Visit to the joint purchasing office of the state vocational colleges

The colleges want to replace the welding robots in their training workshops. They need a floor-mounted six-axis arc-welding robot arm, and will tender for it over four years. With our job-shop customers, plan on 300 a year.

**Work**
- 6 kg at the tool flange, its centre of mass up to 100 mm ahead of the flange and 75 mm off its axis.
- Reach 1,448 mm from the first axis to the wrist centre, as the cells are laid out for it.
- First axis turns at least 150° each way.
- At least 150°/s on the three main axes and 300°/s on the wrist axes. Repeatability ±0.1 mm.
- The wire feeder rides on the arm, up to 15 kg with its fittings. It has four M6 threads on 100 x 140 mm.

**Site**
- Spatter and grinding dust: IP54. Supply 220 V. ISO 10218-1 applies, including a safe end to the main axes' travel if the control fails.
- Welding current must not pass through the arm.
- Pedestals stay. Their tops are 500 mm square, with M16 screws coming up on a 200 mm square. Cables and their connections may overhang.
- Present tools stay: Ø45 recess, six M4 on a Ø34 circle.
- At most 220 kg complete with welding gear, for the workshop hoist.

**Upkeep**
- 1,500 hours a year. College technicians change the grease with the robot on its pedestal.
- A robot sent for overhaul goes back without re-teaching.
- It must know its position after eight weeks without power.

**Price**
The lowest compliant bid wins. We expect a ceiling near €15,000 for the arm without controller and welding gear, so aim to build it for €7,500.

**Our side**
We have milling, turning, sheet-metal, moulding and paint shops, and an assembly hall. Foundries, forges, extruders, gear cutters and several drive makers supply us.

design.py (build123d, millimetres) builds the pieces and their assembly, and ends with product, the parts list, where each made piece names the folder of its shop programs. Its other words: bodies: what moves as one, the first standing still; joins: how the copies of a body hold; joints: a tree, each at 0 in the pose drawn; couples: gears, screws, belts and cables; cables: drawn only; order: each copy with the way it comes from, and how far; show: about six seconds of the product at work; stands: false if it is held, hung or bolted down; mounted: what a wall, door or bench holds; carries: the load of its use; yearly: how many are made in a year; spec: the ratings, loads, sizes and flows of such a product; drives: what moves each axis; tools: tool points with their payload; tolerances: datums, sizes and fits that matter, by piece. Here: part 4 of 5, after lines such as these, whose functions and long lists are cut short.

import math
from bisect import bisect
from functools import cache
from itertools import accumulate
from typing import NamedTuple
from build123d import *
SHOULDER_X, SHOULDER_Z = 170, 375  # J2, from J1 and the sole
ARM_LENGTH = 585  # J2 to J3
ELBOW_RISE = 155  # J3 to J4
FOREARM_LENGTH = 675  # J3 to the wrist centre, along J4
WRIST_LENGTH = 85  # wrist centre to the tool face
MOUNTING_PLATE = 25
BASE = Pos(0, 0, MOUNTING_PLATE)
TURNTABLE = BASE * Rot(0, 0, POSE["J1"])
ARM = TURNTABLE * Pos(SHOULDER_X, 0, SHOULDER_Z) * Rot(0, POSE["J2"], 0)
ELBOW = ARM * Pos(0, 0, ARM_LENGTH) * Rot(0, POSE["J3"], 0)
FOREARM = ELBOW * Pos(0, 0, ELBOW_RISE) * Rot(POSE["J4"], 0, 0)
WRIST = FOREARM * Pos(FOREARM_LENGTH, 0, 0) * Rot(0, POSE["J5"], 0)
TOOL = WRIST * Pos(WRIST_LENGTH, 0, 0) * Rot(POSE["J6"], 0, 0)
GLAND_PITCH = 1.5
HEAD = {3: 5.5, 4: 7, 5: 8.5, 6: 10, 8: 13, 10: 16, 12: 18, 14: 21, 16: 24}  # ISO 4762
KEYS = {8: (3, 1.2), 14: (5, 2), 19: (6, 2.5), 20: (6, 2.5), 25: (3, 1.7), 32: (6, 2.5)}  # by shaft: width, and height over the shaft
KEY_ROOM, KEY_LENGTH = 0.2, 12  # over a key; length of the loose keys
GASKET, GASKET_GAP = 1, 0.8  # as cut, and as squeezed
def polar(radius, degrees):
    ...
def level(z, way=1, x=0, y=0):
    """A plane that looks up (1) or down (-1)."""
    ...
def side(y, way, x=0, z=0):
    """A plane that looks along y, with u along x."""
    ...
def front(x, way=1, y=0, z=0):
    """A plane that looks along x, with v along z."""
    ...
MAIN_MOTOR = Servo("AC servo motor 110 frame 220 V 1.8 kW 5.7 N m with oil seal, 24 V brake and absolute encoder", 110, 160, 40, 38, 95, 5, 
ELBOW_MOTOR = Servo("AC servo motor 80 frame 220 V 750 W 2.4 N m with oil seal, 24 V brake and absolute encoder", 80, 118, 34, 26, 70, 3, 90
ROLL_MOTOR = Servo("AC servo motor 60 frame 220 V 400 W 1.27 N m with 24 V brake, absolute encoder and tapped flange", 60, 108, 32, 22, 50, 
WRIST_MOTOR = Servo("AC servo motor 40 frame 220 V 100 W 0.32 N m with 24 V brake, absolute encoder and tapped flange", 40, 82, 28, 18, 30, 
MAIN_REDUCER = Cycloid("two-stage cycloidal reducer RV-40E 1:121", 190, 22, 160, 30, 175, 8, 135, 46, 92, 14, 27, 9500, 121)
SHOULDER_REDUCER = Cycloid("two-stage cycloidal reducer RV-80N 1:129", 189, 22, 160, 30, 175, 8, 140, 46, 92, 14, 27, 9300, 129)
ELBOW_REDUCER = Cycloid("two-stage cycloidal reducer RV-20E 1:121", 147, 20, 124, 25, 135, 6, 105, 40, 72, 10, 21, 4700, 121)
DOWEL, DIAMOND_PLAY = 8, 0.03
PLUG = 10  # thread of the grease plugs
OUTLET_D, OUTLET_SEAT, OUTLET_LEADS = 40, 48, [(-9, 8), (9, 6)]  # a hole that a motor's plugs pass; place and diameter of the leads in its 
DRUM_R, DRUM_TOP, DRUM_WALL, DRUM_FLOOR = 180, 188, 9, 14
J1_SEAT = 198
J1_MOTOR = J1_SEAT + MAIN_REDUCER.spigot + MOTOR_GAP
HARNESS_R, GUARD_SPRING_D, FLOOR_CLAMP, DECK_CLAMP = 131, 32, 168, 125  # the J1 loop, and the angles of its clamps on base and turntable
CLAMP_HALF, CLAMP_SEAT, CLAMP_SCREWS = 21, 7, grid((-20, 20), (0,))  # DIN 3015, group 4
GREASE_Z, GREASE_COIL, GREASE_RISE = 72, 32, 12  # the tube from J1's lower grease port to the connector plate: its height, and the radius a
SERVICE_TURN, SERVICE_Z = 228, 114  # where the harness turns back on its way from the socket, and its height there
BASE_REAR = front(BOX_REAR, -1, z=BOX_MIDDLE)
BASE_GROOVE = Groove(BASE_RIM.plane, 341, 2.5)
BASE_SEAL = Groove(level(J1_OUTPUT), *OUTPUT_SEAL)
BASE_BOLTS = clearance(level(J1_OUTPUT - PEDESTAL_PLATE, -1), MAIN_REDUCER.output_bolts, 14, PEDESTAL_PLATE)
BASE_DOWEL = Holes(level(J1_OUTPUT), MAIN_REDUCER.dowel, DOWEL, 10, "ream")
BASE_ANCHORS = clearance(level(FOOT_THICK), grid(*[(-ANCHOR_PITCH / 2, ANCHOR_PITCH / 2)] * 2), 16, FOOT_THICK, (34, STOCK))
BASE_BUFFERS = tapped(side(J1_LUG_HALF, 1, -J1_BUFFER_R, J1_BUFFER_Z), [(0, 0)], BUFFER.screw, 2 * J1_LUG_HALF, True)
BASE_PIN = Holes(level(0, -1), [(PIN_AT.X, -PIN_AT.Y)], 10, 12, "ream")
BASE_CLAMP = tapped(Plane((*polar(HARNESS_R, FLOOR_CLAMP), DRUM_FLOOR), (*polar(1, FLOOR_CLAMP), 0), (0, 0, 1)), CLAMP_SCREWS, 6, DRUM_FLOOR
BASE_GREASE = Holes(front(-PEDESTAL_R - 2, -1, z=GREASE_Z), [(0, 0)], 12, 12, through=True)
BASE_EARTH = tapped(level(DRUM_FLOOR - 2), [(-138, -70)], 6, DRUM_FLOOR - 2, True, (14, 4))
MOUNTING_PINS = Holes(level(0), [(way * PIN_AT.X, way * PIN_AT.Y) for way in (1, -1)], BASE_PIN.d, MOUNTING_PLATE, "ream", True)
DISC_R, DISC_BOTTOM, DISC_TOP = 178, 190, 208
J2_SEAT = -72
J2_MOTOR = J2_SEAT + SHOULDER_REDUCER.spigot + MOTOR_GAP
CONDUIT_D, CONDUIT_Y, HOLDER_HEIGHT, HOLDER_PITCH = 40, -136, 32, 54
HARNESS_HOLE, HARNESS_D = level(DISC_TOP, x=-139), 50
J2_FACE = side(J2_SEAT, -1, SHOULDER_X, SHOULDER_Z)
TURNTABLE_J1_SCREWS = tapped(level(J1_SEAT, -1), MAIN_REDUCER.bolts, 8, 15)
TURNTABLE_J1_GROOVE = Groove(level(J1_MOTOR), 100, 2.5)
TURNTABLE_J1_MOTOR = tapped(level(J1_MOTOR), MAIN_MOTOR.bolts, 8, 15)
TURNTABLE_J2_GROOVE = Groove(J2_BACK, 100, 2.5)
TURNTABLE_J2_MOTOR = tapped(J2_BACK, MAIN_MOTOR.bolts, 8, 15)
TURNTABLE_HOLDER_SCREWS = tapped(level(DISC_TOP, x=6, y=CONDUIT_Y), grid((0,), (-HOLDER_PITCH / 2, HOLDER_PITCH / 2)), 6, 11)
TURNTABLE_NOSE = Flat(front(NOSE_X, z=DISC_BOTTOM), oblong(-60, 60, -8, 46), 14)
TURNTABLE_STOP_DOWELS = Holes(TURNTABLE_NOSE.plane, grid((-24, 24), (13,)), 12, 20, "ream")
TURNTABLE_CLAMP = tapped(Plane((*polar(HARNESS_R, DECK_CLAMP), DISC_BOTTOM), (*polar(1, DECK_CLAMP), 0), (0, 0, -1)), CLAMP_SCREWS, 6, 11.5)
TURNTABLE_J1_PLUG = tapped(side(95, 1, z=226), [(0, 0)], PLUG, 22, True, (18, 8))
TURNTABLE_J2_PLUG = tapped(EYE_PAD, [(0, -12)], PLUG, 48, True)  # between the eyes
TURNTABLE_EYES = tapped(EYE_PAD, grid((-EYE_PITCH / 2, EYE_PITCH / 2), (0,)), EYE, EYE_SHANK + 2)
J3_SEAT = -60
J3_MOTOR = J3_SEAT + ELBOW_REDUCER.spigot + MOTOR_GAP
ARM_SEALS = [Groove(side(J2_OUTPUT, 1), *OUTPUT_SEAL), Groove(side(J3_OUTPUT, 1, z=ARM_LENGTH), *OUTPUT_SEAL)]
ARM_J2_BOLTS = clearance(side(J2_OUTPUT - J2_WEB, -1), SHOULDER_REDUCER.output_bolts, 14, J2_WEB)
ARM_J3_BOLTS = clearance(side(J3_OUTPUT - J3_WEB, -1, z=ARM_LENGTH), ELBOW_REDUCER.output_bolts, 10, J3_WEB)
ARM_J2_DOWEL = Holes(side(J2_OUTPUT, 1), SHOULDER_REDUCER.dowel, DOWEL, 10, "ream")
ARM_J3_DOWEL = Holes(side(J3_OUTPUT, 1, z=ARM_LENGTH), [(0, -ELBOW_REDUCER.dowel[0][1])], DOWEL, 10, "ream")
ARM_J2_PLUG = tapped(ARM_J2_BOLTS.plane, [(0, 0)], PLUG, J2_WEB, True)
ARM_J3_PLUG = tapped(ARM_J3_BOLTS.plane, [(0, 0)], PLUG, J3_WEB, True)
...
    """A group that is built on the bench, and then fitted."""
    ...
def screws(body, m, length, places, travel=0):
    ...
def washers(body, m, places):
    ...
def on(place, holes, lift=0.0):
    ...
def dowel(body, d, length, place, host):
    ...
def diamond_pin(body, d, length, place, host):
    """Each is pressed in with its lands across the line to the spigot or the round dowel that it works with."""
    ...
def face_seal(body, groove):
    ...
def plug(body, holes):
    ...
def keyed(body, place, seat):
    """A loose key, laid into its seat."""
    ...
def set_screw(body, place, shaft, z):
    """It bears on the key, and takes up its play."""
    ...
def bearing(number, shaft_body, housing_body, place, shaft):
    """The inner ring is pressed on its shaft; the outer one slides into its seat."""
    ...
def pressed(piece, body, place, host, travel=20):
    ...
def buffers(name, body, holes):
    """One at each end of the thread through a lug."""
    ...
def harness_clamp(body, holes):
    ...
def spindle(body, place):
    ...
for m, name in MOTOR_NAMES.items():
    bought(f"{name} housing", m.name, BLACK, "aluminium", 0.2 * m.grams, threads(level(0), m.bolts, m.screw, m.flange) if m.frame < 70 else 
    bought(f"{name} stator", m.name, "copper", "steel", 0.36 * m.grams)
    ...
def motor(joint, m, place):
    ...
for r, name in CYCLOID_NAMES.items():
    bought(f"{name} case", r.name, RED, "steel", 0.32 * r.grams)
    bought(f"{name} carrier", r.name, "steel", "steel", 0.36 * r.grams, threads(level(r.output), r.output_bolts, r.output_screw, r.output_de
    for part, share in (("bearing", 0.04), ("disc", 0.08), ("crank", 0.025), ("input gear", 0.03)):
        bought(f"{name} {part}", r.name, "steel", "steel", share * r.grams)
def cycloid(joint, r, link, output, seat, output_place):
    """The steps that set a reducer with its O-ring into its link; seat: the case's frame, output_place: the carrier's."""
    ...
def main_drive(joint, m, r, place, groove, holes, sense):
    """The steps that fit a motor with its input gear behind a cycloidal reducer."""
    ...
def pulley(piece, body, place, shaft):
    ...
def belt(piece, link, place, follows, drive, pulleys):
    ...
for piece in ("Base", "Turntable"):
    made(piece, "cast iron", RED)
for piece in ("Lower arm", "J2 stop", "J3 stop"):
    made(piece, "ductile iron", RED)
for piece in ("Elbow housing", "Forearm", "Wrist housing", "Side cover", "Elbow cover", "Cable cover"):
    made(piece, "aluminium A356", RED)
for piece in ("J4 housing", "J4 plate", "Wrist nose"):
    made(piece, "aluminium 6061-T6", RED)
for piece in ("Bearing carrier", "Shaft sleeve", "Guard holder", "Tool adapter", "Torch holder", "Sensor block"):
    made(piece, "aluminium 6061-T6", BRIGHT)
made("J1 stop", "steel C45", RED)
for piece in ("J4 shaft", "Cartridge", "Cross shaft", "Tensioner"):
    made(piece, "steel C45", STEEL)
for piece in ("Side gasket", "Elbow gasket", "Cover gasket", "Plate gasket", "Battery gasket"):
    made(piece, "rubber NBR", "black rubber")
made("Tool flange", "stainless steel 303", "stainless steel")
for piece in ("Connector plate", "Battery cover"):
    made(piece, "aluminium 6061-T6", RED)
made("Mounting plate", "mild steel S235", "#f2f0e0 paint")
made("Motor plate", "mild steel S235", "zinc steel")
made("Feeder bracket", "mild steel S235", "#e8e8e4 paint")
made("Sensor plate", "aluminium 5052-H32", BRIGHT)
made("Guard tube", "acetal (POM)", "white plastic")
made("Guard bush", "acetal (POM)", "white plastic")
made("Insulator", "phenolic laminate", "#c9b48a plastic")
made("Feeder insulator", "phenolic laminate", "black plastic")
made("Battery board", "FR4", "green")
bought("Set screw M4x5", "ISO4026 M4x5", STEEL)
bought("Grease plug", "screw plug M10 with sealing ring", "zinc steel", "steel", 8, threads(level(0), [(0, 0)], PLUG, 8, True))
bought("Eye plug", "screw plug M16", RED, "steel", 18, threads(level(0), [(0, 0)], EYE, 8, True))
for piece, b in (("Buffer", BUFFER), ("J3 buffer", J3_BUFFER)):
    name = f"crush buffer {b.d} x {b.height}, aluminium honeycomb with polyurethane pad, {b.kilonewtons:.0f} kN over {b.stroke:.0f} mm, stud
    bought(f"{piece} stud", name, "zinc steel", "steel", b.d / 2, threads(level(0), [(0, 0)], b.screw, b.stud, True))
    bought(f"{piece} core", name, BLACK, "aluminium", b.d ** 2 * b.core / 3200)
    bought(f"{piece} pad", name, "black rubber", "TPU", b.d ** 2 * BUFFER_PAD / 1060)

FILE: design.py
bought("Key", "parallel key DIN 6885 A 3 x 3 x 12", "steel", "steel", 0.8)
bought("Grease fitting", "straight push-in fitting M10 for 8 mm tube, with sealing ring", "brass", "brass", 18, threads(level(0), [(0, 0)], PLUG, 8, True))
bought("Grease port", "bulkhead fitting M16 x 1.5 for 8 mm tube, with M10 port and sealing ring", "brass", "brass", 40, threads(level(0), [(0, 0)], 16, PANEL, True, GLAND_PITCH) + threads(level(PORT_HEAD), [(0, 0)], PLUG, 11))
bought("Tube grommet", "grommet 12 mm for 8 mm tube, NBR", "black rubber", "rubber NBR", 1)
bought("Harness clamp", "half of a pipe clamp DIN 3015, group 4, 32 mm", "black plastic", "PP", 18)
bought("Split grommet", "split cable entry grommet 40 mm for two leads, NBR", "black rubber", "rubber NBR", 14)
for _, lead in OUTLET_LEADS:
    bought(f"Notch seal {lead}", f"slit cable grommet for a {lead} mm lead, NBR", "black rubber", "rubber NBR", 5)
bought("Sealing washer", "bonded sealing washer M5, steel with NBR", "black rubber", "rubber NBR", 0.4)
bought("Insulating bush", "insulating shoulder bush M4, phenolic laminate", "#c9b48a plastic", "phenolic laminate", 0.2)
bought("Feeder bush", "insulating shoulder bush M8, phenolic laminate", "#c9b48a plastic", "phenolic laminate", 1.4)
bought("Conduit gland", "conduit gland M36 x 1.5 for 40 mm conduit", "black plastic", "PA6", 45, threads(level(0), [(0, 0)], 36, 11, True, GLAND_PITCH))
bought("Cord grip", "slit cord grip insert for two cables, NBR", "black rubber", "rubber NBR", 5)
bought("Conduit boot", "boot for a conduit gland M36, CR", "black rubber", "rubber CR", 20)
bought("Hose clip", "hose clip 48 mm", "stainless steel", "steel", 12)
bought("Conduit holder", "conduit holder for 40 mm conduit", "black plastic", "PA6", 110)
bought("Base socket", "heavy-duty connector 16B, 72 poles 10 A 250 V and earth, latched", "grey paint", "aluminium", 260)
bought("Socket gasket", "flange gasket for a connector size 16B, NBR", "black rubber", "rubber NBR", 3)
bought("Grommet", "cable grommet 50 mm, CR", "black rubber", "rubber CR", 10)
bought("Wrist plug", "keyed and latched panel connector, 6 poles at 3 mm, 600 V 5 A", "black plastic", "PA6 V0", 4)
bought("Wrist encoder plug", "keyed and latched panel connector, 6 poles at 2 mm, 50 V 2 A", "white plastic", "PA6 V0", 2)
bought("J1 seal", "axial lip seal 341 mm, NBR", "black rubber", "rubber NBR", 15)
bought("Cable hood", PIECES["Base socket"]["bought"], "grey paint", "aluminium", 340)
for piece, size, length in (("Spacer", 3, SPACER), ("Guard post", 4, GUARD_POST)):
    bought(piece, f"hexagon spacer M{size} x {length}, male-female", "brass", "brass", size * length / 14, threads(level(0), [(0, 0)], size, SPACER_STUD, True) + threads(level(length), [(0, 0)], size, 7))
bought("Cell", "lithium thionyl chloride primary cell ER14505 3.6 V with lead and plug", "blue plastic", "steel", 19)
bought("Cell clip", "P-clip 14 mm", "white plastic", "PA6", 2)
for number in ("6805", "688"):
    for part in ("inner", "outer"):
        bought(f"Bearing {number} {part}", f"BEARING {number}")
bought("J6 seal", "shaft lip seal %d x %d x %d NBR" % J6_SEAL, "black rubber", "rubber NBR", 4)
bought("J5 seal", "shaft lip seal %d x %d x %d NBR" % J5_SEAL, "black rubber", "rubber NBR", 6)
J4_NAME = "hollow strain wave reducer size 25, 1:50, sealed, with crossed-roller bearing for 258 N m"
bought("J4 seal", J4_NAME, "black rubber", "rubber NBR", 6)
for joint, name, grams, fixed, moving, hub in (
    ("J4", J4_NAME, 2100, threads(level(0, -1), J4_CASE_BOLTS.at, 4, 9), threads(level(J4_LENGTH), FOREARM_SCREWS.at, 4, 11), threads(front(B6805[0] / 2 + HUB_WALL, z=J4_SOCKET[0] + 8 - J4_CASE), [(0, 0)], 4, HUB_WALL - 1.9)),
    ("J5", "strain wave reducer size 17, 1:80, with crossed-roller bearing and input shaft", 680, (), threads(level(-J5_LENGTH, -1), WRIST_J5_BOLTS.at, 5, 9), ()),
    ("J6", "strain wave reducer size 14, 1:50, with crossed-roller bearing and input shaft", 520, (), threads(level(J6_OUTPUT - J6_SEAT), FLANGE_BOLTS.at, 4, 9), ())):
    for part, share, tapping in (("circular spline", 0.52, fixed), ("roller bearing", 0.08, ()), ("flexspline", 0.25, moving), ("wave generator", 0.15, hub)):
        bought(f"{joint} {part}", name, "steel", "steel", share * grams, tapping)
for piece, teeth, bore, flanges, grams in (("J4 pulley", ROLL_TEETH, 25, "one flange", 24), ("J4 motor pulley", ROLL_TEETH, ROLL_MOTOR.shaft, "two flanges", 38), ("Wrist pulley", WRIST_TEETH, WRIST_MOTOR.shaft, "two flanges", 11)):
    bought(piece, f"timing pulley HTD 3M, {teeth} teeth, {flanges}, bore {bore} with keyway", BRIGHT, "aluminium", grams, threads(front(bore / 2 + HUB_WALL, z=PULLEY_HUB / 2), [(0, 0)], 4, HUB_WALL - KEYS[bore][1] - KEY_ROOM))
for piece, teeth, centres, width in (("J4 belt", ROLL_TEETH, J4_CENTRES, ROLL_BELT), ("J5 belt", WRIST_TEETH, WRIST_CENTRES[1], WRIST_BELT), ("J6 belt", WRIST_TEETH, WRIST_CENTRES[-1], WRIST_BELT)):
    bought(piece, f"timing belt HTD {2 * centres + teeth * BELT_PITCH:g}-3M-{width}", "black rubber", "rubber CR", centres * width / 180)
bought("Mitre gear", "mitre gear module 1.25, 20 teeth, bore 8 with keyway, carburised", STEEL, "steel", 30, threads(front(9.8, z=MITRE_SCREW), [(0, 0)], 4, 4.4))
FEEDER_NAME, TORCH_NAME = "four-roll robot wire feeder 24 V 90 W with gas and air valves", "air-cooled MIG robot torch 350 A with cable assembly"
MOUNT_NAME, SENSOR_NAME = "torch collision mount with two-channel 24 V switch", "line-laser seam sensor 660 nm, 24 V 6 W"
bought("Feeder case", FEEDER_NAME, "#2c2d31 paint", "aluminium", 2900, threads(level(-FEEDER_RAIL, -1), BRACKET_TOP_HOLES.at, 6, 10) + threads(DOOR_SCREWS.plane.offset(-1.5), DOOR_SCREWS.at, 4, 10)
       + [thread for places, size, depth in (((FEEDER_GAS, FEEDER_AIR), PLUG, FITTING_THREAD), (FEEDER_SCREWS, 4, 7)) for at in places for thread in threads(at, [(0, 0)], size, depth)])
bought("Feeder door", FEEDER_NAME, RED, "steel", 600)
bought("Feeder drive", FEEDER_NAME, "dark grey plastic", "PA6-GF30", 3200, threads(FEEDER_SOCKET.offset(14), [(0, 0)], 33, 14, True, 2) + threads(FEEDER_INLET, [(0, 0)], PLUG, FITTING_THREAD))
bought("Feeder terminal", FEEDER_NAME, "black plastic", "PA6-GF30 V0", 18)
bought("Feeder stud", FEEDER_NAME, "brass", "brass", 34)
bought("Feeder boot", FEEDER_NAME, "black rubber", "rubber CR", 9)
for piece, grams in (("Feeder fitting", 30), ("Feeder gas inlet", 60)):
    bought(piece, FEEDER_NAME, "brass", "brass", grams, threads(level(0), [(0, 0)], PLUG, FITTING_THREAD, True))
bought("Feeder screw", FEEDER_NAME, "steel", "steel", 1, threads(level(0), [(0, 0)], 4, 6, True))
bought("Torch plug", TORCH_NAME, "black plastic", "PA6", 350, threads(level(2, -1), [(0, 0)], 33, 12, False, 2))
bought("Torch collar", TORCH_NAME, "#e9e2d2 plastic", "PA6", 50)
bought("Torch spring", TORCH_NAME, "steel", "steel", 120)
bought("Torch body", TORCH_NAME, "black plastic", "brass", 420)
bought("Torch neck", TORCH_NAME, BLACK, "copper", 300)
bought("Torch nozzle", TORCH_NAME, "#3a2c24 paint", "copper", 70)
bought("Collision mount", MOUNT_NAME, BRIGHT, "aluminium", 260)
bought("Collision bellows", MOUNT_NAME, "black plastic", "TPU", 20)
bought("Collision stem", MOUNT_NAME, "steel", "steel", 270)
bought("Seam sensor", SENSOR_NAME, "#23262c paint", "aluminium", 650, threads(level(0), SENSOR_BLOCK_BOLTS.at, 5, 9))
bought("Sensor screw", SENSOR_NAME, "steel", "steel", 0.2)
bought("Sensor plug", SENSOR_NAME, "steel", "brass", 20)

# Base and J1
ORDER = [put(fit("Base", "base")), diamond_pin("base", DOWEL, 20, BASE_DOWEL.places(-10), "Base-1"), put(fit("J1 seal", "base", BASE_GROOVE.plane), Z, 10), face_seal("base", BASE_SEAL)]
ORDER += [washers("base", 6, BASE_EARTH.places()), screws("base", 6, 12, BASE_EARTH.places(WASHERS[6][2]))]
ORDER += [*harness_clamp("base", BASE_CLAMP), pressed("Tube grommet", "base", BASE_GREASE.plane, "Base-1"), *buffers("Buffer", "base", BASE_BUFFERS)]
J1_CASE, J1_DRIVE = level(J1_SEAT, -1).location, level(J1_MOTOR, -1).location * Rot(0, 0, 180)
ORDER += unit("turntable", [
    put(fit("Turntable", "turntable")),
    put(fit("Grommet", "turntable", HARNESS_HOLE), Z, 30),
    *cycloid("J1", MAIN_REDUCER, "turntable", "base", J1_CASE, J1_CASE * Rot(0, 0, 180)),
    screws("turntable", 8, 35, TURNTABLE_J1_SCREWS.places(MAIN_REDUCER.flange)),
    *harness_clamp("turntable", TURNTABLE_CLAMP)], BASE, Z, 80)
ORDER += [screws("base", 14, 50, BASE_BOLTS.places()), put(fit("Grease fitting", "base", BASE_BOLTS.plane), Z, 20), plug("turntable", TURNTABLE_J1_PLUG)]
ORDER += unit("mounting plate", [put(fit("Mounting plate", "base")), dowel("base", BASE_PIN.d, 24, MOUNTING_PINS.places(-14), "Mounting plate-1")], BASE, -Z, 20)
ORDER += [washers("base", 16, BASE_ANCHORS.places()), screws("base", 16, 45, BASE_ANCHORS.places(WASHERS[16][2]))]
ORDER += main_drive("J1", MAIN_MOTOR, MAIN_REDUCER, J1_DRIVE, TURNTABLE_J1_GROOVE, TURNTABLE_J1_MOTOR, 1)
ORDER += [dowel("turntable", TURNTABLE_STOP_DOWELS.d, 40, TURNTABLE_STOP_DOWELS.places(-TURNTABLE_STOP_DOWELS.depth), "Turntable-1"), put(fit("J1 stop", "turntable", TURNTABLE_NOSE.plane))]
ORDER += [screws("turntable", 10, 35, on(TURNTABLE_NOSE.plane.location, J1_STOP_HOLES))]


def case_screws(link, stop, piece, seat, length):
    """The stop ring, and the screws through it and the reducer's case."""
    place = seat * Pos(0, 0, stop.reducer.flange)
    return [put(fit(piece, link, place), Z, 45), screws(link, stop.reducer.screw, length, on(place, stop.holes))]


# J2 and the lower arm
ORDER += cycloid("J2", SHOULDER_REDUCER, "turntable", "lower arm", J2_FACE.location, side(J2_SEAT, -1).location * Rot(0, 0, 180))
ORDER += case_screws("turntable", J2_STOP, "J2 stop", J2_FACE.location, 45)
J2_DRIVE = side(J2_MOTOR, -1, SHOULDER_X, SHOULDER_Z).location * Rot(0, 0, -90)
ORDER += main_drive("J2", MAIN_MOTOR, SHOULDER_REDUCER, J2_DRIVE, TURNTABLE_J2_GROOVE, TURNTABLE_J2_MOTOR, -1)
ORDER += [plug("turntable", TURNTABLE_J2_PLUG), put(fit("Eye plug", "turntable", *TURNTABLE_EYES.places()), Z, 20)]
ORDER += unit("lower arm", [
    put(fit("Lower arm", "lower arm")),
    diamond_pin("lower arm", DOWEL, 20, ARM_J2_DOWEL.places(-10) + ARM_J3_DOWEL.places(-10), "Lower arm-1"),
    *[face_seal("lower arm", groove) for groove in ARM_SEALS],
    *buffers("Buffer", "lower arm", ARM_J2_BUFFERS),
    *buffers("J3 buffer", "lower arm", ARM_J3_BUFFERS)], ARM, -Y, 70)
ORDER += [screws("lower arm", 14, 45, ARM_J2_BOLTS.places()), plug("lower arm", ARM_J2_PLUG), plug("lower arm", ARM_EYE)]

# Elbow and J3
J3_DRIVE = side(J3_MOTOR, -1).location * Rot(0, 0, 90)
ORDER += unit("elbow", [
    put(fit("Elbow housing", "elbow")),
    *cycloid("J3", ELBOW_REDUCER, "elbow", "lower arm", J3_FACE.location, side(J3_SEAT, -1, z=ARM_LENGTH).location),
    *case_screws("elbow", J3_STOP, "J3 stop", J3_FACE.location, 40),
    *main_drive("J3", ELBOW_MOTOR, ELBOW_REDUCER, J3_DRIVE, ELBOW_J3_GROOVE, ELBOW_J3_MOTOR, 1),
    plug("elbow", ELBOW_PLUG)], ARM, Y, 70)
ORDER += [screws("lower arm", 10, 35, ARM_J3_BOLTS.places()), plug("lower arm", ARM_J3_PLUG)]

# Wrist: J6 reducer, mitre gear, nose and tool flange
ALONG, CROSS = front(0).location, side(0, -1).location
J6_CASE, TOOL_FACE = front(J6_SEAT).location, front(0).location
J6_PARTS = fit("J6 circular spline", "wrist", J6_CASE) + fit("J6 roller bearing", "wrist", J6_CASE) + fit("J6 flexspline", "flange", front(J6_SEAT - WRIST_LENGTH)) + fit("J6 wave generator", "J6 input", J6_CASE)
spindle("J6 input", J6_CASE)
WRIST_STEPS = [
    *unit("J6 reducer", [{"put": J6_PARTS}, put(fit("Mitre gear", "J6 input", ALONG), -Z, 30), set_screw("J6 input", ALONG, 8, MITRE_SCREW)], WRIST, X, 50),
    put(fit("Wrist nose", "wrist", J6_CASE * Pos(0, 0, J6_FLANGE)), Z, 30),
    screws("wrist", 3, 25, on(J6_CASE * Pos(0, 0, J6_FLANGE), NOSE_BOLTS)),
    put(fit("J6 seal", "wrist", J6_CASE * Pos(0, 0, J6_FLANGE + NOSE_LENGTH - J6_SEAL[2])), Z, 10),
    # the flange's pin is pressed in on the bench, so that no force goes through the reducer
    *unit("tool flange", [put(fit("Tool flange", "flange", TOOL_FACE)), dowel("flange", FLANGE_PIN.d, 10, on(TOOL_FACE, FLANGE_PIN, -FLANGE_PIN.depth), "Tool flange-1")], TOOL, X, 20),
    screws("flange", 4, 16, on(TOOL_FACE, FLANGE_BOLTS))]

# Forearm: J5 reducer, cartridge with the cross shaft, wrist motors and belts
CHEEKS = {way: side(way * POCKET_FLOOR, way, FOREARM_LENGTH).location for way in (1, -1)}
CARTRIDGE, CROSS_TURNED = side(-WRIST_HALF, -1).location, CROSS * Rot(0, 0, 180 / MITRE_TEETH)
FOREARM_STEPS = [put(fit("Forearm", "forearm")), *unit("wrist", [put(fit("Wrist housing", "wrist")), plug("wrist", WRIST_PLUG), pressed("J5 seal", "wrist", side(WRIST_HALF - J5_SEAL[2], 1), "Wrist housing-1", 10)], WRIST, X, 140)]
J5_PARTS = fit("J5 circular spline", "forearm", CHEEKS[1]) + fit("J5 roller bearing", "forearm", CHEEKS[1]) + fit("J5 flexspline", "wrist", side(POCKET_FLOOR, 1)) + fit("J5 wave generator", "J5 input", CHEEKS[1] * Rot(0, 0, 90))
spindle("J5 input", CHEEKS[1])
spindle("J6 cross shaft", CROSS)
FOREARM_STEPS += [put(J5_PARTS, Z, 40), screws("forearm", 4, 14, on(CHEEKS[1], CARRIER_BOLTS, J5_FLANGE - CARRIER_THICK)), screws("wrist", 5, 14, WRIST_J5_BOLTS.places(), 70), *WRIST_STEPS]
FOREARM_STEPS += unit("cartridge", [
    put(fit("Cartridge", "wrist", CARTRIDGE)),
    put(bearing("688", "J6 cross shaft", "wrist", CROSS * Pos(0, 0, MITRE_BACK), "Cross shaft-1"), -Z, 10),
    put(fit("Cross shaft", "J6 cross shaft", CROSS_TURNED), Z, 60),
    put(bearing("688", "J6 cross shaft", "wrist", CROSS * Pos(0, 0, CROSS_COLLAR[1]), "Cross shaft-1"), Z, 30),
    *[keyed("J6 cross shaft", CROSS_TURNED, seat) for seat in CROSS_SHAFT_KEYS],
    put(fit("Mitre gear", "J6 cross shaft", CROSS_TURNED), -Z, 30),
    set_screw("J6 cross shaft", CROSS_TURNED, 8, MITRE_SCREW)], WRIST, -Y, 60)
FOREARM_STEPS += [screws("wrist", 3, 12, on(CARTRIDGE, CARTRIDGE_BOLTS)), put(bearing("6805", "wrist", "forearm", CROSS * Pos(0, 0, POCKET_FLOOR), "Cartridge-1"), Z, 30)]
PLACES["Bearing 6805 outer"][0] = FOREARM * CHEEKS[-1]
FOREARM_STEPS += [put(fit("Bearing carrier", "forearm", CHEEKS[-1]), Z, 35), screws("forearm", 4, 16, on(CHEEKS[-1], CARRIER_BOLTS))]
WRIST_DRIVES = {}
for joint, way, driven, driven_at in (("J5", 1, "J5 input", CHEEKS[1] * Rot(0, 0, 90) * Pos(0, 0, PULLEY_START - POCKET_FLOOR)), ("J6", -1, "J6 cross shaft", CROSS_TURNED * Pos(0, 0, PULLEY_START))):
    seat = side(way * POCKET_FLOOR, way, FOREARM_LENGTH - WRIST_CENTRES[way]).location
    WRIST_DRIVES[joint] = place = seat * Rot(0, 0, 180)
    bench = [{"put": motor(joint, WRIST_MOTOR, place)}, put(fit("Motor plate", "forearm", seat), Z, 30), screws("forearm", 4, 8, on(seat, MOTOR_PLATE_HOLES[1]))]
    driver, driver_steps = pulley("Wrist pulley", f"{joint} rotor", place * Pos(0, 0, PULLEY_START - POCKET_FLOOR), WRIST_MOTOR.shaft)
    follower, follower_steps = pulley("Wrist pulley", driven, driven_at, 8)
    locks = [seat * Pos(u, v, MOTOR_PLATE) for u, v in MOTOR_PLATE_SCREWS]
    FOREARM_STEPS += [*unit(f"{joint} motor", bench + driver_steps, FOREARM * seat, Z, 120), *follower_steps]
    FOREARM_STEPS += [belt(f"{joint} belt", "forearm", seat * Pos(0, 0, PULLEY_START - POCKET_FLOOR), f"{joint} rotor", driven, driver + follower)]
    FOREARM_STEPS += [washers("forearm", 4, locks), screws("forearm", 4, 12, [at * Pos(0, 0, WASHERS[4][2]) for at in locks])]

# J4: the housing with its sleeve goes on the elbow; the reducer, with the hollow shaft, is screwed to it through the open rear of the elbow; the forearm, with the guard tube,
# goes on the reducer; then plate, motor and belt behind the elbow
J4_AXIS = front(0, z=ELBOW_RISE).location
J4_PARTS = fit("J4 circular spline", "elbow", J4_AXIS * Pos(0, 0, J4_CASE)) + fit("J4 roller bearing", "elbow", J4_AXIS * Pos(0, 0, J4_CASE)) + fit("J4 flexspline", "forearm", front(J4_CASE)) + fit("J4 wave generator", "J4 shaft", J4_AXIS * Pos(0, 0, J4_CASE))
J4_PARTS += fit("J4 seal", "forearm", front(J4_OUTPUT - J4_RIM))
spindle("J4 shaft", J4_AXIS)
J4_HOUSING, GUARD = ELBOW_NOSE.plane.location, front(GUARD_FRONT - GUARD_BUSH).location
ORDER += unit("J4 housing", [put(fit("J4 housing", "elbow", J4_HOUSING)), put(fit("Shaft sleeve", "elbow", J4_AXIS), -Z, 20)], ELBOW, X, 220)
ORDER += [screws("elbow", 4, 25, on(J4_HOUSING, J4_HOUSING_BOLTS), 70)]
ORDER += unit("J4 reducer", [
    {"put": J4_PARTS},
    *unit("J4 shaft", [put(fit("J4 shaft", "J4 shaft", J4_AXIS)), keyed("J4 shaft", J4_AXIS, J4_SHAFT_KEYS[1])], ELBOW, -X, 30),
    set_screw("J4 shaft", J4_AXIS, B6805[0], J4_SOCKET[0] + 8)], ELBOW, X, 300)
ORDER += [screws("elbow", 4, 20, on(J4_HOUSING, J4_CASE_BOLTS), 230)]
FOREARM_STEPS += unit("guard", [put(fit("Guard bush", "forearm", GUARD)), put(fit("Guard tube", "forearm", ALONG), -Z, 20),
                                dowel("forearm", 4, GUARD_PIN, on(GUARD, GUARD_BUSH_PIN, -GUARD_PIN - 0.2), "Guard bush-1")], FOREARM, -X, 30)
ORDER += unit("forearm", FOREARM_STEPS, ELBOW, X, 320)
for at, (u, v) in zip(FOREARM_SCREWS.places(), FOREARM_SCREWS.at):  # each comes in beside the tube, and then along it
    ORDER += [{"put": screws("forearm", 4, 20, [at])["put"], "path": [heading(FOREARM * at, way) for way in (24 * Z, Vector(u, v))]}]
J4_BACK = ELBOW_BACK.plane.location
J4_DRIVE, TENSIONER = J4_BACK * Pos(0, -J4_CENTRES), J4_BACK * Pos(*TENSIONER_AT, J4_PLATE)
J4_LOCKS = [J4_BACK * Pos(u, v, J4_PLATE) for u, v in J4_MOTOR_BOLTS]
WRIST_SOCKETS = [fit("Wrist encoder plug" if encoder else "Wrist plug", "elbow", J4_BACK * Pos(u, WRIST_PLUG_RISE, J4_PLATE)) for (_, encoder), u in WRIST_PLUGS.items()]
ORDER += [dowel("elbow", 4, 14, ELBOW_BACK_DOWELS.places(-7)[:1], "Elbow housing-1"), diamond_pin("elbow", 4, 14, [ELBOW_BACK_DOWELS.places(-7)[1] * Rot(0, 0, 90)], "Elbow housing-1")]
ORDER += [put(bearing("6805", "J4 shaft", "elbow", J4_BACK, "J4 shaft-1"), Z, 40), keyed("J4 shaft", J4_AXIS, J4_SHAFT_KEYS[0])]
ORDER += unit("J4 plate", [
    put(fit("J4 plate", "elbow", J4_BACK)),
    put(motor("J4", ROLL_MOTOR, J4_DRIVE), -Z, 40),
    washers("elbow", 5, J4_LOCKS),  # they bridge the slots
    screws("elbow", 5, 20, [at * Pos(0, 0, WASHERS[5][2]) for at in J4_LOCKS]),
    *[put(copies, -Z, 30) for copies in WRIST_SOCKETS],  # unplugged, they let the J4 belt come off the leads
    put(fit("Tensioner", "elbow", TENSIONER), Z, 10),
    screws("elbow", 3, 16, on(TENSIONER, TENSIONER_BOLTS)),
    screws("elbow", 4, 16, [J4_LOCKS[0] * side(HEAD[5] / 2 + 16, 1, z=TENSIONER_THICK / 2).location])], ELBOW, -X, 140)
J4_DRIVER, (J4_DRIVER_ON, J4_DRIVER_SET) = pulley("J4 motor pulley", "J4 rotor", J4_DRIVE * Pos(0, 0, J4_PLATE + 1), ROLL_MOTOR.shaft)
J4_FOLLOWER, J4_FOLLOWER_STEPS = pulley("J4 pulley", "J4 shaft", J4_BACK * Rot(0, 0, 180) * Pos(0, 0, J4_PLATE + 1), 25)
J4_BELT_ON = belt("J4 belt", "elbow", J4_BACK * Rot(0, 0, -90) * Pos(0, 0, J4_PLATE + 1), "J4 rotor", "J4 shaft", J4_DRIVER + J4_FOLLOWER)

# The motor's pulley guides the belt between two flanges. The shaft's is open to the rear, so the belt slides on and off it along the axis, together with the motor's pulley.
ORDER += [screws("elbow", 4, 14, on(J4_BACK, J4_PLATE_BOLTS)), *J4_FOLLOWER_STEPS, *unit("J4 belt", [J4_DRIVER_ON, J4_BELT_ON], ELBOW, -X, 40), J4_DRIVER_SET]
ORDER += [put(fit("Guard post", "elbow", *on(J4_BACK, J4_PLATE_POSTS)), Z, 10), put(fit("Guard holder", "elbow", J4_BACK * Pos(0, 0, J4_PLATE + GUARD_POST)), Z, 10), screws("elbow", 4, 8, on(J4_BACK, J4_PLATE_POSTS, GUARD_POST + GUARD_HOLDER))]
COUPLES[:0] = [
    {"follows": "J4 shaft", "drive": "J4", "ratio": -50, "between": ["J4 wave generator-1", "J4 flexspline-1"], "unit": True},
    {"follows": "J5 input", "drive": "J5", "ratio": -80, "between": ["J5 wave generator-1", "J5 flexspline-1"], "unit": True},
    {"follows": "J6 input", "drive": "J6", "ratio": -50, "between": ["J6 wave generator-1", "J6 flexspline-1"], "unit": True},
    {"follows": "J6 cross shaft", "drive": "J6 input", "ratio": -1, "between": ["Mitre gear-2", "Mitre gear-1"]}]
JOINS += [["Guard tube-1", "Guard bush-1", "press"], ["Guard bush-1", "Forearm-1", "press"], ["J6 seal-1", "Wrist nose-1", "press"]]
JOINS += [["Shaft sleeve-1", "J4 housing-1", "press"], ["Grommet-1", "Turntable-1", "snap"], *[[*copies, "J4 plate-1", "snap"] for copies in WRIST_SOCKETS]]


def cover(link, piece, gasket_piece, face, holes, length):
    """A cover on its gasket."""
    lid = face * Pos(0, 0, GASKET_GAP)
    return [put(fit(gasket_piece, link, face * Pos(0, 0, (GASKET_GAP - GASKET) / 2)), Z, 30), put(fit(piece, link, lid), Z, 40), screws(link, 4, length, on(lid, holes))]


# Covers, conduit fittings and the connector plate
ORDER += cover("elbow", "Elbow cover", "Elbow gasket", J4_BACK * Pos(0, 0, J4_PLATE), ELBOW_COVER_HOLES, 18)
for way in (1, -1):
    ORDER += cover("forearm", "Side cover", "Side gasket", side(way * FOREARM_HALF, way, FOREARM_HEEL).location, SIDE_COVER_HOLES, 18)
ORDER += [put(fit("Cover gasket", "turntable", level(DISC_TOP + (GASKET_GAP - GASKET) / 2)), -X, 130)]
J1_OUTLET = CABLE_COVER_OUTLET.plane.location * Rot(0, 0, 90)
ORDER += unit("cable cover", [
    put(fit("Cable cover", "turntable")),
    put(fit("Conduit gland", "turntable", CABLE_COVER_GLAND.plane), Z, 20),
    pressed("Cord grip", "turntable", CABLE_COVER_GLAND.plane, "Conduit gland-1", 40),
    pressed("Split grommet", "turntable", J1_OUTLET, "Cable cover-1"),
    *[put(fit(f"Notch seal {lead}", "turntable", at), -Y, 30) for at, (_, lead) in zip(NOTCHES, OUTLET_LEADS)]], TURNTABLE, -X, 120)
ORDER += [put(fit("Sealing washer", "turntable", *CABLE_COVER_HOLES.places(-0.1 * SEALING_WASHER[2])), Z, 20), screws("turntable", 5, 55, CABLE_COVER_HOLES.places(0.8 * SEALING_WASHER[2]))]
ORDER += [pressed("Split grommet", "elbow", ELBOW_OUTLET.plane, "Elbow housing-1")]
HOLDER_PLACES = [("turntable", TURNTABLE_HOLDER_SCREWS.plane.location * Rot(0, 0, 90), -X), *[("lower arm", flat.plane.location, Z) for flat in ARM_PADS]]
for link, place, way in HOLDER_PLACES:
    ORDER += [put(fit("Conduit holder", link, place), way, 80), screws(link, 6, 16, [place * Pos(u, 0, HOLDER_SEAT) for u in (-HOLDER_PITCH / 2, HOLDER_PITCH / 2)])]
BACK = BASE_REAR.offset(GASKET_GAP).location
SOCKET, INSIDE = BACK * Pos(SOCKET_U, 0, PANEL + GASKET_GAP), BACK * PANEL_INSIDE.location
BATTERY_COVER = BACK * Pos(HATCH_U, 0, PANEL + GASKET_GAP)
BOARD, GREASE_PORT = BATTERY_COVER * PANEL_INSIDE.location * Pos(*BOARD_AT, SPACER), on(BACK, PANEL_GREASE)[0]
CLIPS = [at * Rot(0, 0, turn) for at, turn in zip(on(BATTERY_COVER, HATCH_CLIP_SCREWS), (90, -90))]
CELLS = [at * side(CELL_LENGTH / 2, -1, -CLIP_REACH, CELL_D / 2 + 1).location for at in CLIPS]
PANEL_STEPS = [
    put(fit("Connector plate", "base", BACK)),
    put(fit("Socket gasket", "base", SOCKET * Pos(0, 0, -(GASKET + GASKET_GAP) / 2)), Z, 10),
    put(fit("Base socket", "base", SOCKET), Z, 30),
    screws("base", 4, 14, on(BACK, PANEL_SOCKET_SCREWS, SOCKET_FLANGE + GASKET_GAP)),
    washers("base", 4, on(BACK, PANEL_EARTH)),
    screws("base", 4, 6, on(BACK, PANEL_EARTH, WASHERS[4][2])),
    put(fit("Grease port", "base", GREASE_PORT), Z, 35),
    put(fit("Grease plug", "base", GREASE_PORT * Pos(0, 0, PORT_HEAD)), Z, 12)]
BATTERY_STEPS = [
    put(fit("Battery cover", "base", BATTERY_COVER)),
    put(fit("Spacer", "base", *[BOARD * Pos(u, v, -SPACER) for u, v in BOARD_SCREWS]), Z, 10),
    put(fit("Battery board", "base", BOARD), Z, 10),
    screws("base", 3, 6, [BOARD * Pos(u, v, BOARD_THICK) for u, v in BOARD_SCREWS])]
for k, (clip, cell) in enumerate(zip(CLIPS, CELLS)):
    BATTERY_STEPS += unit(f"cell {k + 1}", [put(fit("Cell clip", "base", clip)), put(fit("Cell", "base", cell), Z, 40)], clip, Z, 30) + [screws("base", 4, 6, [clip * Pos(0, 0, 2)])]
    JOINS.append([f"Cell-{k + 1}", f"Cell clip-{k + 1}", "clamp"])
ORDER += [put(fit("Plate gasket", "base", BASE_REAR.offset((GASKET_GAP - GASKET) / 2)), Z, 10), *unit("connector plate", PANEL_STEPS, BACK, Z, 40), screws("base", 5, 20, on(BACK, PANEL_HOLES))]
ORDER += [put(fit("Battery gasket", "base", BATTERY_COVER * Pos(0, 0, -(GASKET + GASKET_GAP) / 2)), Z, 10), *unit("battery cover", BATTERY_STEPS, BACK, Z, 40), screws("base", 4, 20, on(BATTERY_COVER, HATCH_HOLES))]
ORDER += [put(fit("Cable hood", "base", SOCKET), Z, 30)]

# Feeder
OUTLET = FEEDER * FEEDER_SOCKET.location
SPRING = OUTLET * Pos(0, 0, PLUG_LENGTH + COLLAR_LENGTH)
FEEDER_PARTS = [copy for part in ("case", "door", "drive") for copy in fit(f"Feeder {part}", "elbow", FEEDER)] + fit("Feeder fitting", "elbow", FEEDER * FEEDER_INLET.location, FEEDER * FEEDER_AIR.location)
FEEDER_PARTS += fit("Feeder gas inlet", "elbow", FEEDER * FEEDER_GAS.location) + fit("Feeder screw", "elbow", *[FEEDER * at.location for at in FEEDER_SCREWS])
FEEDER_PARTS += [copy for part in ("terminal", "stud", "boot") for copy in fit(f"Feeder {part}", "elbow", FEEDER * FEEDER_TERMINAL.location)]
ORDER += [put(fit("Feeder insulator", "elbow"), Z, 20), put(fit("Feeder bracket", "elbow"), Z, 20), put(fit("Feeder bush", "elbow", *BRACKET_FOOT_HOLES.places()), Z, 15)]
ORDER += [washers("elbow", 8, BRACKET_FOOT_HOLES.places(FEEDER_BUSH[4])), screws("elbow", 8, 25, BRACKET_FOOT_HOLES.places(FEEDER_BUSH[4] + WASHERS[8][2]))]
ORDER += [put(FEEDER_PARTS, Z, 30), screws("elbow", 6, 12, BRACKET_TOP_HOLES.places()), screws("elbow", 4, 8, on(FEEDER, DOOR_SCREWS))]
ORDER += [put(fit("Conduit gland", "elbow", ELBOW_GLAND), Z, 20), pressed("Cord grip", "elbow", ELBOW_GLAND.location * Rot(0, 0, 90), "Conduit gland-2", 40)]
ORDER += [pressed("Conduit boot", "elbow", ELBOW_GLAND, "Conduit gland-2", 40), put(fit("Hose clip", "elbow", ELBOW_GLAND), Z, 20)]
ORDER += [put(fit("Torch plug", "elbow", OUTLET) + fit("Torch collar", "elbow", OUTLET * Pos(0, 0, PLUG_LENGTH)) + fit("Torch spring", "elbow", SPRING), Z, 30)]

# Collision mount, torch and sensor
TORCH, NECK = front(0, z=TORCH_Z).location, Pos(NECK_START, 0, TORCH_Z)
SENSOR_PLATES = [Plane.XZ.offset(-HOLDER_HALF - SENSOR_PLATE).location, Plane.XZ.offset(HOLDER_HALF).location]
SENSOR_PARTS = fit("Seam sensor", "flange", SENSOR) + fit("Sensor plug", "flange", *[SENSOR * at.location for at in SENSOR_SOCKETS])
SENSOR_PARTS += fit("Sensor screw", "flange", *[SENSOR * side(0.5 - HOLDER_HALF, -1, x, z).location for x, z in SENSOR_SCREWS])
ORDER += [
    put(fit("Insulator", "flange", TOOL_FACE), Z, 10),
    *unit("adapter", [put(fit("Tool adapter", "flange", TOOL_FACE)), diamond_pin("flange", ADAPTER_PIN.d, 20, [at * Rot(0, 0, ADAPTER_PIN_ANGLE - 90) for at in on(TOOL_FACE, ADAPTER_PIN, -ADAPTER_PIN.depth - 4)], "Tool adapter-1")], TOOL, X, 20),
    put(fit("Insulating bush", "flange", *on(TOOL_FACE, ADAPTER_BOLTS)), Z, 15),
    washers("flange", 4, on(TOOL_FACE, ADAPTER_BOLTS, TOOL_BUSH[4])),
    screws("flange", 4, 20, on(TOOL_FACE, ADAPTER_BOLTS, TOOL_BUSH[4] + WASHERS[4][2])),
    put([copy for part in ("mount", "bellows", "stem") for copy in fit(f"Collision {part}", "flange", TOOL_FACE)], Z, 20),
    screws("flange", 4, 16, on(TOOL_FACE, MOUNT_BOLTS), 70),
    *unit("torch", [put(fit("Torch holder", "flange")), put(fit("Torch body", "flange", TORCH), -Z, 50), screws("flange", 4, 30, HOLDER_TORCH_SCREWS[0].places()),
                    put(fit("Torch neck", "flange", NECK) + fit("Torch nozzle", "flange", NECK * NOZZLE), X, 30)], TOOL, X, 40),
    screws("flange", 6, 25, HOLDER_STEM_SCREW[0].places()),
    put(fit("Sensor plate", "flange", SENSOR_PLATES[0]), -Z, 10),
    screws("flange", 5, 14, HOLDER_PLATE_SCREWS[0].places(SENSOR_PLATE)),
    *unit("sensor", [{"put": SENSOR_PARTS}, put(fit("Sensor block", "flange", SENSOR), Z, 10), screws("flange", 5, 40, on(SENSOR, SENSOR_BLOCK_BOLTS))], TOOL, -Y, 60),
    screws("flange", 4, 12, on(SENSOR, SENSOR_BLOCK_SCREWS[0], SENSOR_PLATE)),
    put(fit("Sensor plate", "flange", SENSOR_PLATES[1]), Z, 10),
    screws("flange", 5, 14, HOLDER_PLATE_SCREWS[1].places(SENSOR_PLATE)),
    screws("flange", 4, 12, on(SENSOR, SENSOR_BLOCK_SCREWS[1], SENSOR_PLATE))]
JOINS += [["Collision stem-1", "Torch holder-1", "clamp"], ["Torch body-1", "Torch holder-1", "clamp"], ["Hose clip-1", "Conduit gland-2", "clamp"]]


def station(at, along, beside=(0, -1, 0)):
    """A place on the torch cable: z runs along it, and x toward the leads that lie beside it."""
    along, beside = Vector(along).normalized(), Vector(beside)
    return Plane(at, beside - along * beside.dot(along), along).location


TORCH_ARCH = [
    ("elbow", station((443, -1, 407), (1, -0.07, 0.02))), ("elbow", station((591, -34, 398), (0.93, -0.33, -0.14))),
    ("forearm", station((691, -74, 182), (0.51, -0.37, -0.78))), ("forearm", station((708, -110, 16), (-0.19, 0, -0.98))),
    ("flange", station((-25, -72, -74), (1, 0.55, -0.25), (0, -1, -1))), ("flange", station((45, -4, -75), (0.9, 0.42, 0.06), (0, -1, -1)))]


# ---------------------------------------------------------------- cables
def via(body, at, way=None, place=Location()):
    """A point of a cable's way on a body, given in its link's frame or in a place within it."""
    frame = FRAMES[body] * (place.location if isinstance(place, Plane) else place)
    return [body, point(frame, *at), *([heading(frame, Vector(way).normalized())] if way else [])]


def cable(d, finish, *through):
    return {"d": d, "finish": finish, "through": list(through)}


def into(link, m, place, encoder):
    """The end of a lead at its motor's plug."""
    return via(link, (0, 0, 0), -Z, place * motor_outlet(m, encoder))


def through_grommet(link, place, k):
    """Both ends of a lead's hole in a split grommet, from the inside out."""
    return [via(link, (OUTLET_LEADS[k][0], 0, z), Z, place) for z in (-6, 4)]


def through_notch(k):
    return [via("turntable", (0, 0, z), Z, NOTCHES[k]) for z in (-NOTCH_WALL - 2, 2)]


def j1_loop(out=0.0, lift=0.0):
    """From the clamp on the floor round the pedestal, up in a U that rolls as J1 turns, and back to the clamp under the turntable; out and lift set a cable beside the guard's middle."""
    r, low, high, bend = HARNESS_R + out, DRUM_FLOOR + CLAMP_HALF - lift, DISC_BOTTOM - CLAMP_HALF + lift, 42  # the U rolls half as far as J1, so each of its legs is over 90 degrees long
    along = lambda body, angle, z, sense: via(body, (*polar(r, angle), z), (*polar(sense, angle + 90), 0))
    return [*[along("base", angle, low, -1) for angle in (FLOOR_CLAMP + 7, FLOOR_CLAMP - 7, 120, 80, bend)], via("base", (*polar(r, bend - math.degrees((high - low) / 2 / HARNESS_R)), (low + high) / 2), Z),
            along("base", bend, high, 1), *[along("turntable", angle, high, 1) for angle in (75, DECK_CLAMP - 7, DECK_CLAMP + 7)]]


def course(body, stops):
    return [via(body, *stop) for stop in stops]


def service_loop(out, lift):
    """From the socket's insert into the drum, down in a U and back along the floor: some 250 mm to spare, which let the connector plate be laid down."""
    r, low, high = HARNESS_R + out, DRUM_FLOOR + CLAMP_HALF - lift, SERVICE_Z + lift
    along = lambda angle, z, sense: via("base", (*polar(r, angle), z), (*polar(sense, angle + 90), 0))
    return [via("base", (out, 24 + lift, -16), -Z, SOCKET), via("base", (-152 - 0.2 * out, -66 - out, high - 4), (1, -0.25, 0.1)), along(SERVICE_TURN, high, 1),
            via("base", (*polar(r, SERVICE_TURN + math.degrees((high - low) / 2 / HARNESS_R)), (low + high) / 2), -Z), along(SERVICE_TURN, low, -1), along(200, low, -1)]


def to_deck(lead):
    """From the socket through the guard of the J1 loop, and up through the turntable."""
    (out, lift), stops = DECK_LEADS[lead]
    return [*service_loop(out, lift), *j1_loop(out, lift), *course("turntable", stops)]


def grease_coil():
    """One spare turn of the grease tube, which lets the connector plate be drawn 60 mm."""
    return [via("base", (-135 - u, GREASE_COIL - v, GREASE_Z + GREASE_RISE * k / 4), (-v, u, 0)) for k in range(5) for v, u in [polar(GREASE_COIL, 90 * k)]]


def in_conduit(up=0.0):
    """The conduit's way from gland to gland; up sets a cable beside its middle."""
    stays = [via("lower arm", (up, 0, HOLDER_HEIGHT), Y, flat.plane.location * Rot(0, 0, 180)) for flat in ARM_PADS]
    return [via("turntable", (0, up, GLAND_FLOOR + 1), Z, CABLE_COVER_GLAND.plane), via("turntable", (6, CONDUIT_Y, DISC_TOP + HOLDER_HEIGHT + up), X), via("turntable", (112, -186, 256 + up), (0.8, -0.45, 0.4)),
            via("lower arm", (30 - up, -214, -7), (-0.2, 0, 1)), *[[body, at, heading(ARM)] for body, at, _ in stays], via("lower arm", (-2 - up, -208, 590), (0, 0.08, 1)), via("lower arm", (10 - up, -182, 685), (0.25, 0.5, 0.83)),
            via("elbow", (-up, 0, GLAND_LENGTH), -Z, ELBOW_GLAND), via("elbow", (-up, 0, GLAND_FLOOR + 1), -Z, ELBOW_GLAND)]


def branch(joint, encoder):
    """A lead that leaves the arm's power or encoder trunk inside the elbow's gland."""
    (u, v), stops = ELBOW_LEADS[joint, encoder]
    return [via("elbow", (TRUNK_APART * (1 if encoder else -1) + u, v, 4), -Z, ELBOW_GLAND), *course("elbow", stops)]


def at_plug(lead, end):
    """The elbow's (-1) or the forearm's (1) end of a connector in the J4 plate."""
    return via("elbow", (WRIST_PLUGS[lead], WRIST_PLUG_RISE, J4_PLATE + end * (ENCODER_PLUG if lead[1] else POWER_PLUG)[2] / 2), Z, J4_BACK)


def through_j4(lead, u, v, r=15):
    """From the plug round in the elbow cover, and along the guard tube."""
    start, end = Vector(GUARD_REAR, -WRIST_PLUGS[lead], ELBOW_RISE + WRIST_PLUG_RISE), Vector(GUARD_REAR, u, ELBOW_RISE + v)
    across = (end - start).normalized()
    turn = [via("elbow", tuple(centre - across * (r * cos) - X * (r * sin)), tuple(across * sin - X * cos))
            for centre, angles in ((start + across * r, (0, 45, 90)), (end - across * r, (135, 180))) for cos, sin in (polar(1, a) for a in angles)]
    return [at_plug(lead, 1), *turn, via("forearm", (GUARD_FRONT, u, v), X), via("forearm", (330, u, v), X)]


def with_torch(angle, r=19.5):
    """The torch cable's arch, or a lead that is tied to it at an angle round it."""
    return [via(body, (*polar(r, angle), 0), Z, at) for body, at in TORCH_ARCH]


def tie(body, at):
    """A nylon tie round the torch cable and its leads, with its tail."""
    loop = [via(body, (*polar(20.8, a), 0), (*polar(1, a + 90), 0), at * Pos(2.5, 0)) for a in range(90, 451, 60)]
    return cable(3, "white plastic", *loop, via(body, (-8, 23, 0), (-1, 0.4, 0), at))


def to_torch(up):
    """A tool lead, from the sleeve along the elbow's far side, and up to the torch cable."""
    return [JUNCTION, via("elbow", (-150, 66, 128 + up), (0.8, 0.1, 0.6)), via("elbow", (20, 70, 204 + up), X), via("elbow", (249, 56, 204 + up), (1, -0.15, 0.2)), via("elbow", (372 - up, -22, 352 + up), (0.55, -0.25, 0.8))]


JUNCTION = via("elbow", (-300, 0, 4), (0.37, 0, 0.93))
PLATE_EARTH = via("base", (*PANEL_EARTH.at[0], 5), -Z, INSIDE)
DECK_LEADS = {  # place in the guard, and the way from its upper clamp into the cable cover
    "J1 power": ((-2, -1), [((-127, 37, 143), (-0.4, -1, 0)), ((-141, -2, 199), Z)]),
    "J1 encoder": ((5, -1), [((-133, 39, 149), (-0.2, -1, 0)), ((-139, 5, 200), Z)]),
    "J2 power": ((-10, -1), [((-118, 32, 135), (-0.5, -1, -0.1)), ((-142, -12, 199), (0.2, -0.2, 1)), ((-122, -57, 226), (0.4, -1, -0.3))]),
    "J2 encoder": ((11, -1), [((-139, 41, 154), (-0.1, -1, 0.1)), ((-141, 13, 198), Z), ((-128, 54, 230), (0.3, 1, 0))]),
    "power trunk": ((2, 8.5), [((-122, 38, 161), (-0.2, -1, 0.1)), ((-130, -4, 197), (0, -0.3, 1)), ((-124, -55, 246), (0.2, -1, 0.1)), ((-95, -113, 246), (0.6, -1, 0))]),
    "encoder trunk": ((2, -9.5), [((-137, 40, 140), (-0.3, -0.9, 0.2)), ((-151, 0, 197), (0, -0.2, 1)), ((-138, -55, 235), (0.3, -1, -0.1)), ((-98, -114, 234), (0.6, -1, 0))])}
ELBOW_LEADS = {  # place in the trunk, and the way over or beside the shaft sleeve; the loops of J4 to J6 let the J4 plate be drawn until the motor's plugs are outside
    ("J3", False): ((0, 3), [((32, -27, 169), (-0.3, 0.7, 1.1)), ((16, 1, 184), (-0.4, 0.9, -0.1)), ((8, 25, 167), (-0.1, 0.5, -1))]),
    ("J3", True): ((-1, 3), [((45, -28, 178), (-0.8, 1, 0.6)), ((36, 0, 182), (-0.3, 1, 0)), ((27, 26, 166), (-0.2, 0.4, -1))]),
    ("J4", False): ((-1, -3), [((19, -34, 155), (-0.8, 0.1, 0.9)), ((-23, -41, 177), (-1, 0, -0.4)), ((-36, -40, 155), -Z), ((-14, -39, 135), X)]),
    ("J4", True): ((-3, -4), [((29, -29, 140), (-1, 0.5, 0.7)), ((-14, -31, 174), (-1, -0.1, -0.2)), ((-32, -32, 154), -Z), ((-12, -31, 128), (1, 0, -0.3)), ((49, -34, 135), X)]),
    ("J5", False): ((2, -1), [((70, -31, 151), (0.9, 0.1, 0.5)), ((108, -19, 184), (-0.1, 1, 1)), ((60, 8, 193), -X)]),
    ("J5", True): ((2, -2), [((77, -30, 148), (1, 0.3, 0.7)), ((115, -11, 182), (-0.1, 1, 0.8)), ((62, 14, 191), -X)]),
    ("J6", False): ((3, 1), [((66, -40, 160), (1, 0, 0.5)), ((92, -27, 181), (0, 1, 0.6)), ((59, -9, 197), (-1, 0.1, -0.1))]),
    ("J6", True): ((2, 1), [((68, -40, 155), (1, 0.5, 0.5)), ((100, -21, 183), (-0.1, 1, 0.8)), ((62, 0, 196), (-1, -0.1, -0.1))])}
WRIST_LEADS = {  # place in the guard tube, and the way in the forearm
    ("J5", False): ((2.7, 2.7), [((410, 4, 29), X), ((466, 4, 29), X)]),
    ("J5", True): ((2.7, -2.7), [((410, -17, -33), X), ((467, -17, -33), X), ((483.5, -17, -16), Z)]),
    ("J6", False): ((-2.7, -2.7), [((385, -4, -28), X)]),
    ("J6", True): ((-2.7, 2.7), [((384, 17, 0), X)])}
CABLES = [
    # controller to the base socket; earth and encoder battery
    *[cable(14, "black rubber", via("base", (0, 0, 22), Z, SOCKET * at), *course("base", stops)) for at, stops in zip(HOOD_OUTLETS, (
        [((-412, -62, 36), (-0.4, 0, -1)), ((-470, -62, 7 - MOUNTING_PLATE), -X), ((-540, -62, 7 - MOUNTING_PLATE), -X)],
        [((-400, -78, 7 - MOUNTING_PLATE), (-1, -0.15, 0)), ((-540, -82, 7 - MOUNTING_PLATE), -X)]))],
    cable(3, "green rubber", via("base", (-12, 6, -16), -Z, SOCKET), via("base", (-28, 20, -34), (-1, 0.7, 0), SOCKET), PLATE_EARTH),
    cable(3, "green rubber", via("base", (10, -30, -16), -Z, SOCKET), *course("base", [((-140, -80, 58), (1, -0.6, 0)), ((-92, -131, 58), (0.8, -0.6, 0)), ((-78, -140, 43), -Z), ((-92, -131, 28), (-0.8, 0.6, 0)),
                                                                                       ((*BASE_EARTH.at[0], DRUM_FLOOR + 7), (-0.4, 0.9, -0.3))])),
    *[cable(2.4, "red rubber", via("base", (0, 0, CELL_LENGTH), Z, cell), via("base", (0, 8, CELL_LENGTH + 8), Y, cell), via("base", (u, v - 9, 19), Y, BOARD), via("base", (u, v, 8), -Z, BOARD))
      for cell, (u, v) in zip(CELLS, BOARD_INLETS)],
    cable(2.4, "red rubber", via("base", (*BOARD_OUTLET, 8), Z, BOARD), *course("base", [((-198, 76, 100), -Z), ((-198, 50, 36), -Y), ((-198, 20, 70), Z), ((-194, -10, 116), -Y), ((-190, -42, 86), -Z)]),
          via("base", (-8, -10, -16), Z, SOCKET)),  # its loop lets the battery cover come off with the cells still plugged in
    # grease tube of J1, and the spring guard round the J1 loop
    cable(8, "white plastic", via("base", (0, 0, 9), Z, BASE_BOLTS.plane), via("base", (0, 0, 22), Z, BASE_BOLTS.plane), via("base", (-32, 0, GREASE_Z), -X), via("base", (0, 0, 4), Z, BASE_GREASE.plane), *grease_coil(), *[via("base", (0, 0, z - PORT_LENGTH), Z, GREASE_PORT) for z in (0, 11)]),
    cable(GUARD_SPRING_D, "steel", *j1_loop()),
    # J1 and J2: power with brake, and encoder
    cable(8, "black rubber", *to_deck("J1 power"), *through_grommet("turntable", J1_OUTLET, 0), into("turntable", MAIN_MOTOR, J1_DRIVE, False)),
    cable(6, "black rubber", *to_deck("J1 encoder"), *through_grommet("turntable", J1_OUTLET, 1), into("turntable", MAIN_MOTOR, J1_DRIVE, True)),
    cable(8, "grey rubber", *to_deck("J2 power"), *through_notch(0),
          via("turntable", (6, -96, 256), X), via("turntable", (84, -114, 226), X), via("turntable", (141, -76, 246), (0.15, 1, 0.2)), into("turntable", MAIN_MOTOR, J2_DRIVE, False)),
    cable(6, "black rubber", *to_deck("J2 encoder"), *through_notch(1),
          via("turntable", (0, 114, 228), (1, 0.3, 0.1)), via("turntable", (90, 128, 236), X), via("turntable", (166, 124, 260), (1, 0, 0.15)), into("turntable", MAIN_MOTOR, J2_DRIVE, True)),
    # the arm's power and encoder trunks, and the conduit round them
    *[cable(d, "black rubber", *to_deck(lead), via("turntable", (0, up, 5), Z, CABLE_COVER_GLAND.plane), *in_conduit(up), via("elbow", (-up, 0, 4), -Z, ELBOW_GLAND))
      for d, lead, up in zip(TRUNKS, ("power trunk", "encoder trunk"), (TRUNK_APART, -TRUNK_APART))],
    cable(CONDUIT_D, "black rubber", *in_conduit()),

    # J3 and J4
    cable(8, "black rubber", *branch("J3", False), *through_grommet("elbow", ELBOW_OUTLET.plane, 0), via("elbow", (-34, 112, 128), (-0.8, 0, -0.6)), via("elbow", (-58, 96, 76), (0.1, -0.3, -1)), into("elbow", ELBOW_MOTOR, J3_DRIVE, False)),
    cable(6, "black rubber", *branch("J3", True), *through_grommet("elbow", ELBOW_OUTLET.plane, 1), via("elbow", (-10, 136, 136), (-1, 0.2, -0.4)), via("elbow", (-56, 141, 82), -Z), into("elbow", ELBOW_MOTOR, J3_DRIVE, True)),
    *[cable(5, "black rubber", *branch("J4", encoder), into("elbow", ROLL_MOTOR, J4_DRIVE, encoder)) for encoder in (False, True)],
    # J5 and J6, to and from the connectors in the J4 plate
    *[cable(5, "black rubber", *branch(*lead), at_plug(lead, -1)) for lead in WRIST_LEADS],
    *[cable(5, "black rubber", *through_j4(lead, *at), *course("forearm", stops), into("forearm", WRIST_MOTOR, WRIST_DRIVES[lead[0]], lead[1])) for lead, (at, stops) in WRIST_LEADS.items()],
    # welding supply: one sleeve from the floor, which parts into wire liner, gas hose, weld lead, air hose, control lead and the three tool leads
    cable(24, "light grey rubber", via("base", (-560, -104, 12 - MOUNTING_PLATE), X), via("base", (-432, -90, 104), (0.2, 0, 1)), via("base", (-389, -69, 341), (0.18, 0, 1)), via("base", (-336, -59, 519), (0.6, 0.1, 0.8)),
          via("turntable", (-203, 0, 627), (0.8, 0, 0.6)), via("lower arm", (-380, 0, 264), (0.26, 0, 1)), JUNCTION),
    cable(6, "black rubber", JUNCTION, via("elbow", (-245, 8, 185), (0.35, 0, 0.9)), via("elbow", (0, 0, FITTING_LENGTH), -Z, FEEDER * FEEDER_INLET.location)),
    cable(6, "black rubber", JUNCTION, via("elbow", (-245, 0, 175), (0.4, -0.2, 0.9)), via("elbow", (0, 0, GAS_LENGTH), -Z, FEEDER * FEEDER_GAS.location)),
    cable(12, "black rubber", JUNCTION, via("elbow", (-150, 90, 104), (0.8, 0.1, 0.6)), via("elbow", (-40, 148, -14), (0.15, 0, 1), FEEDER), *[via("elbow", (0, 0, TERMINAL_STUD[2] + z), -Z, FEEDER * FEEDER_TERMINAL.location) for z in (12, 0)]),
    cable(12, "black rubber", via("elbow", (0, 0, TERMINAL_STUD[1]), -Z, FEEDER * FEEDER_TERMINAL.location), via("elbow", (4, 22, 34), (1, 0, 0.15), FEEDER), via("elbow", (62, 46, 50), (1, 0, 0.15), FEEDER), via("elbow", (100, 10, WIRE_LINE[1]), -Y, FEEDER)),  # inside the feeder, to the torch socket
    cable(6, "blue rubber", JUNCTION, via("elbow", (-150, 74, 120), (0.8, 0.1, 0.6)), via("elbow", (20, 76, 214), X), via("elbow", (190, 10, 236), (0.5, -0.85, 0.1)), via("elbow", (212, -52, 296), Z), via("elbow", (0, 0, FITTING_LENGTH), -Z, FEEDER * FEEDER_AIR.location)),
    cable(6, "black rubber", JUNCTION, via("elbow", (-150, 82, 112), (0.8, 0.1, 0.6)), via("elbow", (20, 84, 212), X), via("elbow", (132, 66, 226), (0.8, -0.55, 0.2)), via("elbow", (166, -20, 250), (0.2, -0.8, 0.5)), via("elbow", (184, -70, 326), (0, -0.1, 1)), via("elbow", (FEEDER_HALF, -70, 48), -X, FEEDER)),
